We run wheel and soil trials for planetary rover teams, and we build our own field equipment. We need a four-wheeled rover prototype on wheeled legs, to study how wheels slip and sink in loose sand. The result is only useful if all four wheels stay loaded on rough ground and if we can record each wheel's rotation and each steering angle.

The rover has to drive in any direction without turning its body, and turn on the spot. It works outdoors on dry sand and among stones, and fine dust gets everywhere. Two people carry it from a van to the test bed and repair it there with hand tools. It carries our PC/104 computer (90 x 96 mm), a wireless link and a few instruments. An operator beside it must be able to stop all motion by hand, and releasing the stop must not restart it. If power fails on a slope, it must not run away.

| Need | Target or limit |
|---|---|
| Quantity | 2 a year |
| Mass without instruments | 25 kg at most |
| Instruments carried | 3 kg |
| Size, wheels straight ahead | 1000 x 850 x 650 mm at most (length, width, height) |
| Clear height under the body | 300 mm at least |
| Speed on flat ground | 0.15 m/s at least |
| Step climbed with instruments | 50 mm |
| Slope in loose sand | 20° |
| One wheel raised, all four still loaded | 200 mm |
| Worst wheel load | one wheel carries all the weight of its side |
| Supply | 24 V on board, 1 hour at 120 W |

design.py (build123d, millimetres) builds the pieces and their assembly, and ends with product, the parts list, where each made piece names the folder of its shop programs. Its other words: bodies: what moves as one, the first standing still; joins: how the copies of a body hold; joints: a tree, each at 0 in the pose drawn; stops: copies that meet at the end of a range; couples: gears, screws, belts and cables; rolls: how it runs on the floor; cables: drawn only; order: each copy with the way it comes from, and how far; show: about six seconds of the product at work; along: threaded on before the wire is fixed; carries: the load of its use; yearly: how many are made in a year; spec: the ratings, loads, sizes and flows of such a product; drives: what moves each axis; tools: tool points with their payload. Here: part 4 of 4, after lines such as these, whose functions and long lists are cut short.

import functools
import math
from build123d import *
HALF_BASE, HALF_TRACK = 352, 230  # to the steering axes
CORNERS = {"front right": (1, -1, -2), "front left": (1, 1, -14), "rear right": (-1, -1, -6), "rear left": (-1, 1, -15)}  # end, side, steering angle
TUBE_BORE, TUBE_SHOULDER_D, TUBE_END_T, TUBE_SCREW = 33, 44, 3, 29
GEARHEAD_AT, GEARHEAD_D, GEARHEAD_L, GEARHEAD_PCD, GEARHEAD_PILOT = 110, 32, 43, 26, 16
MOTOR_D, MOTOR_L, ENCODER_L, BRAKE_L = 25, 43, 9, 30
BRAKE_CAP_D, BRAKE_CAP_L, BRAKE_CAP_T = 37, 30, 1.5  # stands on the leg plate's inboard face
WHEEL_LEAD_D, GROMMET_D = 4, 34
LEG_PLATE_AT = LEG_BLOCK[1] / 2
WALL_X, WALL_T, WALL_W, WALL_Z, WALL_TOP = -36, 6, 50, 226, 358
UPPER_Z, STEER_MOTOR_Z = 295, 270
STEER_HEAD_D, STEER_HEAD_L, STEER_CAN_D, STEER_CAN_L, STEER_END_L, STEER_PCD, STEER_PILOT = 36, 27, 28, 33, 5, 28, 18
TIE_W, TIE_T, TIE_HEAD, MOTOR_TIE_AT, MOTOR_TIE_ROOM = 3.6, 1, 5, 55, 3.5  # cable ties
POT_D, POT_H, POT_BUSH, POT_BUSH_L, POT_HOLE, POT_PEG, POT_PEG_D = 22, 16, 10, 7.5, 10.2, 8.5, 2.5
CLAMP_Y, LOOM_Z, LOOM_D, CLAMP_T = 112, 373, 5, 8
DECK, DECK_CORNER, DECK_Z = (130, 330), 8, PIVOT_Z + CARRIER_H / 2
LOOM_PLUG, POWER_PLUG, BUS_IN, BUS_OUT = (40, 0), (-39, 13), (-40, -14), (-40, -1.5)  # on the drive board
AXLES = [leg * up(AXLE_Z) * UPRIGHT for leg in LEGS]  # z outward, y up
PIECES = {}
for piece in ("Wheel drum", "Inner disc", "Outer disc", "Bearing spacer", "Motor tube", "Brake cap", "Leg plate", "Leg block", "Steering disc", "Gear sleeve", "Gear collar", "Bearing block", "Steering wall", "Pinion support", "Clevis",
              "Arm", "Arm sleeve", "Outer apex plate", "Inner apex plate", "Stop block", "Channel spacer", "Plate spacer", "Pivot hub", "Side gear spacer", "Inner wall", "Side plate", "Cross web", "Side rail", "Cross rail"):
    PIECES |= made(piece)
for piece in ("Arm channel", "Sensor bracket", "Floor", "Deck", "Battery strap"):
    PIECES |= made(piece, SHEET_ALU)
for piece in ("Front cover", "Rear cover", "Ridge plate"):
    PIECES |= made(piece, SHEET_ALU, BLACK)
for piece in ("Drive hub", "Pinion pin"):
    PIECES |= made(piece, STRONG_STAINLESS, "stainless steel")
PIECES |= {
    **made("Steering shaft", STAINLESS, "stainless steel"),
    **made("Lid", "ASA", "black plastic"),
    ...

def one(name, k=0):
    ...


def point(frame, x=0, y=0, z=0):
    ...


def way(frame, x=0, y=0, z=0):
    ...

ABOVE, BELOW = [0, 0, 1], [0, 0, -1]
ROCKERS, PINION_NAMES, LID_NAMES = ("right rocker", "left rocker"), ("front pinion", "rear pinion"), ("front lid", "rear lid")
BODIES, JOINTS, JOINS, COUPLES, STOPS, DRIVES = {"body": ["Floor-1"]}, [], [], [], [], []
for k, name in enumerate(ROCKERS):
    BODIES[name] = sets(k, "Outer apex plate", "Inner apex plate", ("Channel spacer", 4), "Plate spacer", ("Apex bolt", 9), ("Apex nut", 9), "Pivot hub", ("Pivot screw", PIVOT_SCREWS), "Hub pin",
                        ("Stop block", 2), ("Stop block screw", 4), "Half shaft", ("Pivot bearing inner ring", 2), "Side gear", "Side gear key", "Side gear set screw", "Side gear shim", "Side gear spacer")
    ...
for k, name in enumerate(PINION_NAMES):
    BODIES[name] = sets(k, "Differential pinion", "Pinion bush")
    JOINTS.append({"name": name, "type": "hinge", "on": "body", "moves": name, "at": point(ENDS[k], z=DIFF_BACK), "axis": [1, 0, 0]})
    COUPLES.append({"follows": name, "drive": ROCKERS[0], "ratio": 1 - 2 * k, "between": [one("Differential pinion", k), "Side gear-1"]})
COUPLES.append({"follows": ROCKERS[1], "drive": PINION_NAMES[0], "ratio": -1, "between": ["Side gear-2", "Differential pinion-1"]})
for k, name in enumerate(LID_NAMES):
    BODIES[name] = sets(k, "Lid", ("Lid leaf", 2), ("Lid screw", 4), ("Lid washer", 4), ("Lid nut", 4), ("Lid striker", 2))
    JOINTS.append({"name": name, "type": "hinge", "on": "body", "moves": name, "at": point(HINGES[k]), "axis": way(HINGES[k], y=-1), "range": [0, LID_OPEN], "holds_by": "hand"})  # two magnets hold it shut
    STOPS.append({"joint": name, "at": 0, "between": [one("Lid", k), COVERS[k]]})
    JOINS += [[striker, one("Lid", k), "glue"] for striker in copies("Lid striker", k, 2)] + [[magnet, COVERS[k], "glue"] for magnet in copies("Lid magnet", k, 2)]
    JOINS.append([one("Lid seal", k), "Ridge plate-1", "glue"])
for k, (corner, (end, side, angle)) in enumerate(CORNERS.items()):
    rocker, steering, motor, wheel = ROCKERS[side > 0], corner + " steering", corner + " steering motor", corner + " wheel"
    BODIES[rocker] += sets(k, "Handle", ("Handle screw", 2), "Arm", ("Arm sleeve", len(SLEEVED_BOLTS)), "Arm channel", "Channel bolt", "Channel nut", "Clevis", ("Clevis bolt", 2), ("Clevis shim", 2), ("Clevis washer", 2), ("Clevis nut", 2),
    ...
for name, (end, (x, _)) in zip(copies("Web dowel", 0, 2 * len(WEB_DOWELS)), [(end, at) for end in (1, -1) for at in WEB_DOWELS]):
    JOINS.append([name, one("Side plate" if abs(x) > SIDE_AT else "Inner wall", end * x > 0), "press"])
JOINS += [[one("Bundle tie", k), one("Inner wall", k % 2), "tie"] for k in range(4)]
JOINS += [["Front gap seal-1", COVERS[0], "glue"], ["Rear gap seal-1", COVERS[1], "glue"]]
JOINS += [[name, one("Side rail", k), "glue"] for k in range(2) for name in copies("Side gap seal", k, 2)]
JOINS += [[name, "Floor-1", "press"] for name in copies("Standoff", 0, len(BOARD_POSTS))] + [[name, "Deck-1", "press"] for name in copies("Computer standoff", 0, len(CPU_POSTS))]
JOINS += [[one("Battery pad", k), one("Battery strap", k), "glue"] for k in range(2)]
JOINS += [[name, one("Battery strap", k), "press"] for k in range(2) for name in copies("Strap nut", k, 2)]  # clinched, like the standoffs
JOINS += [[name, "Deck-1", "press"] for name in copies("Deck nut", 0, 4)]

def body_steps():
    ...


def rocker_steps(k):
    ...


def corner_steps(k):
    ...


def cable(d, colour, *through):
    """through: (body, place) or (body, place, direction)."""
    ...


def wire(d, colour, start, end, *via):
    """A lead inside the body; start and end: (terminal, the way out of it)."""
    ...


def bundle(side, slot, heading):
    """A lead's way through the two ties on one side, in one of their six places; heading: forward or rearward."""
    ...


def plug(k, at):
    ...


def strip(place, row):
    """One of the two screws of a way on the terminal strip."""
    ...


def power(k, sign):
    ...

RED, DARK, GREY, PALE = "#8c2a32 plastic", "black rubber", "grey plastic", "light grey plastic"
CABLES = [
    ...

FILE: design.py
    wire(2, DARK, strip(0, 1), power(2, -1), (146, -62, 392), *bundle(-1, 4, -1), (-84, -104, 388)),
    wire(2, RED, strip(7, -1), power(3, 1), (135, 54, 408), *bundle(1, 2, -1), (-82, 84, 394)),
    wire(2, DARK, strip(3, -1), power(3, -1), (132, 48, 400), *bundle(1, 4, -1), (-80, 88, 390)),
]
# Each loom hangs in one free loop, 510 long from its clamp to the brake's cap; with rocker and steering at their stops those are 417 apart at most.
# It leaves along the axle, so it bows inboard, clear of the wheel. Its two branches have 235 for a span of 227 at most, and are tied to the steering motor.
# The places between the grips only give the shape at rest; a lanyard from the red plug to the leg plate takes any pull off the wheel's lead.
for k, (corner, (end, side, _)) in enumerate(CORNERS.items()):
    rocker, leg = ROCKERS[side > 0], corner + " leg"

    def near(x, y, z):
        return end * x, side * y, z

    def on_axle(ahead, rise, out):
        return point(AXLES[k], -ahead * end * side, rise, out)

    splice_top, splice_foot, inward = near(287, 62, 280), near(292, 46, 248), way(AXLES[k], z=1)
    plug_in, plug_out, hanging = on_axle(0, 0, -62), on_axle(0, 0, -36), [0, -side * 0.3, -1]
    motor_end, tie_x, tie_y = HALF_BASE + WALL_X - STEER_HEAD_L - STEER_CAN_L - STEER_END_L, HALF_BASE + WALL_X - MOTOR_TIE_AT, HALF_TRACK - (STEER_CAN_D + MOTOR_TIE_ROOM) / 2
    motor_plug, pot_plug = (near(282, 196, 246), near(284, 182, 232)), (near(334, 201, 328), near(326, 201, 310))
    CABLES += [
        cable(LOOM_D, DARK, ("body", *plug(k, LOOM_PLUG)), ("body", near(192, CLAMP_Y, LOOM_Z), [end, 0, 0]), ("body", near(206, CLAMP_Y, LOOM_Z), [end, 0, 0]), ("body", near(243, 105, 360)),
              ("body", near(270, 88, 328)), ("body", splice_top)),
        cable(10, PALE, ("body", splice_top), ("body", splice_foot)),
        cable(WHEEL_LEAD_D, DARK, ("body", splice_foot, hanging), (rocker, near(296, 24, 185)), (rocker, near(302, 26, 122)), (rocker, near(318, 72, 80)), (leg, plug_in, inward)),
        cable(13, RED, (leg, plug_in), (leg, plug_out)),
        cable(WHEEL_LEAD_D, "#4a2a2a plastic", (leg, plug_out, inward), (leg, on_axle(0, 0, GEARHEAD_AT - GEARHEAD_L - MOTOR_L - ENCODER_L - BRAKE_L), inward)),
        cable(1.5, GREY, (leg, plug_out), (leg, on_axle(-16, -16, -26)), (leg, on_axle(-TUBE_SCREW, -TUBE_SCREW, LEG_PLATE_AT - BRAKE_CAP_T - 2))),
        cable(2.5, DARK, (rocker, near(motor_end, HALF_TRACK + 6, STEER_MOTOR_Z), [-end, 0, 0]), (rocker, near(motor_end - 13, HALF_TRACK - 5, STEER_MOTOR_Z - 1)),
              (rocker, near(tie_x, tie_y, STEER_MOTOR_Z - 1.5), [end, 0, 0]), (rocker, near(276, 208, 261)), (rocker, motor_plug[0])),
        cable(7, PALE, (rocker, motor_plug[0]), (rocker, motor_plug[1])),
        cable(2.5, DARK, (rocker, motor_plug[1]), (rocker, near(288, 120, 196)), (rocker, near(292, 58, 204)), ("body", splice_foot, ABOVE)),
        cable(2, GREY, (rocker, near(HALF_BASE, HALF_TRACK - POT_D / 2, 349), [0, -side, 0]), (rocker, near(344, 204, 343)), (rocker, pot_plug[0])),
        cable(6, PALE, (rocker, pot_plug[0]), (rocker, pot_plug[1])),
        cable(2, GREY, (rocker, pot_plug[1]), (rocker, near(312, 202, 286)), (rocker, near(288, 208, 273)), (rocker, near(tie_x, tie_y, STEER_MOTOR_Z + 1.5), [-end, 0, 0]),
              (rocker, near(248, 200, 256)), (rocker, near(272, 128, 202)), (rocker, near(288, 60, 206)), ("body", splice_foot, ABOVE)),
    ]

WHEELS = [corner + " wheel" for corner in CORNERS]
SPOT_TURN = math.degrees(math.atan2(HALF_BASE, HALF_TRACK))


def steer(angle_of):
    return {corner + " steering": round(angle_of(end, side) - angle, 1) for corner, (end, side, angle) in CORNERS.items()}


product = {
    "name": "Four-wheeled planetary rover test bed with differential rockers",
    "yearly": 2,
    "pieces": PIECES,
    "bodies": BODIES,
    "joins": JOINS,
    "joints": JOINTS,
    "stops": STOPS,
    "couples": COUPLES,
    "drives": DRIVES,
    "rolls": {"along": [1, 0, 0], "wheels": [[name, one("Wheel drum", k)] for k, name in enumerate(WHEELS)]},
    "tools": [{"on": "Deck-1", "at": [0, 0, DECK_Z], "payload_kg": 3}],
    "carries": [{"on": ["Deck-1"], "newtons": 30}],
    "cables": CABLES,
    "order": body_steps() + [step for k in range(2) for step in rocker_steps(k)] + [step for k in range(4) for step in corner_steps(k)],
    "show": [
        {"move": steer(lambda end, side: 0), "seconds": 0.4},
        {"move": {"roll": 300}, "seconds": 1.5},
        {"move": {ROCKERS[0]: 5}, "seconds": 0.4},
        {"move": {ROCKERS[0]: -5}, "seconds": 0.7},
        {"move": {ROCKERS[0]: 0}, "seconds": 0.4},
        {"move": steer(lambda end, side: -end * side * SPOT_TURN), "seconds": 1.4},
        {"move": steer(lambda end, side: end * side * SPOT_TURN), "seconds": 2.7},
    ],
    "spec": {"size": [950, 700, 560], "grams": 25000, "volts": 24, "watts": 120, "run_hours": 1,
             "loads": [{"joint": ROCKERS[0], "newton_metres": 60}, {"joint": "front right steering", "newton_metres": 9.2}, {"on": "Stop button-1", "newtons": 113, "way": [1, 0, 0]}]},
}
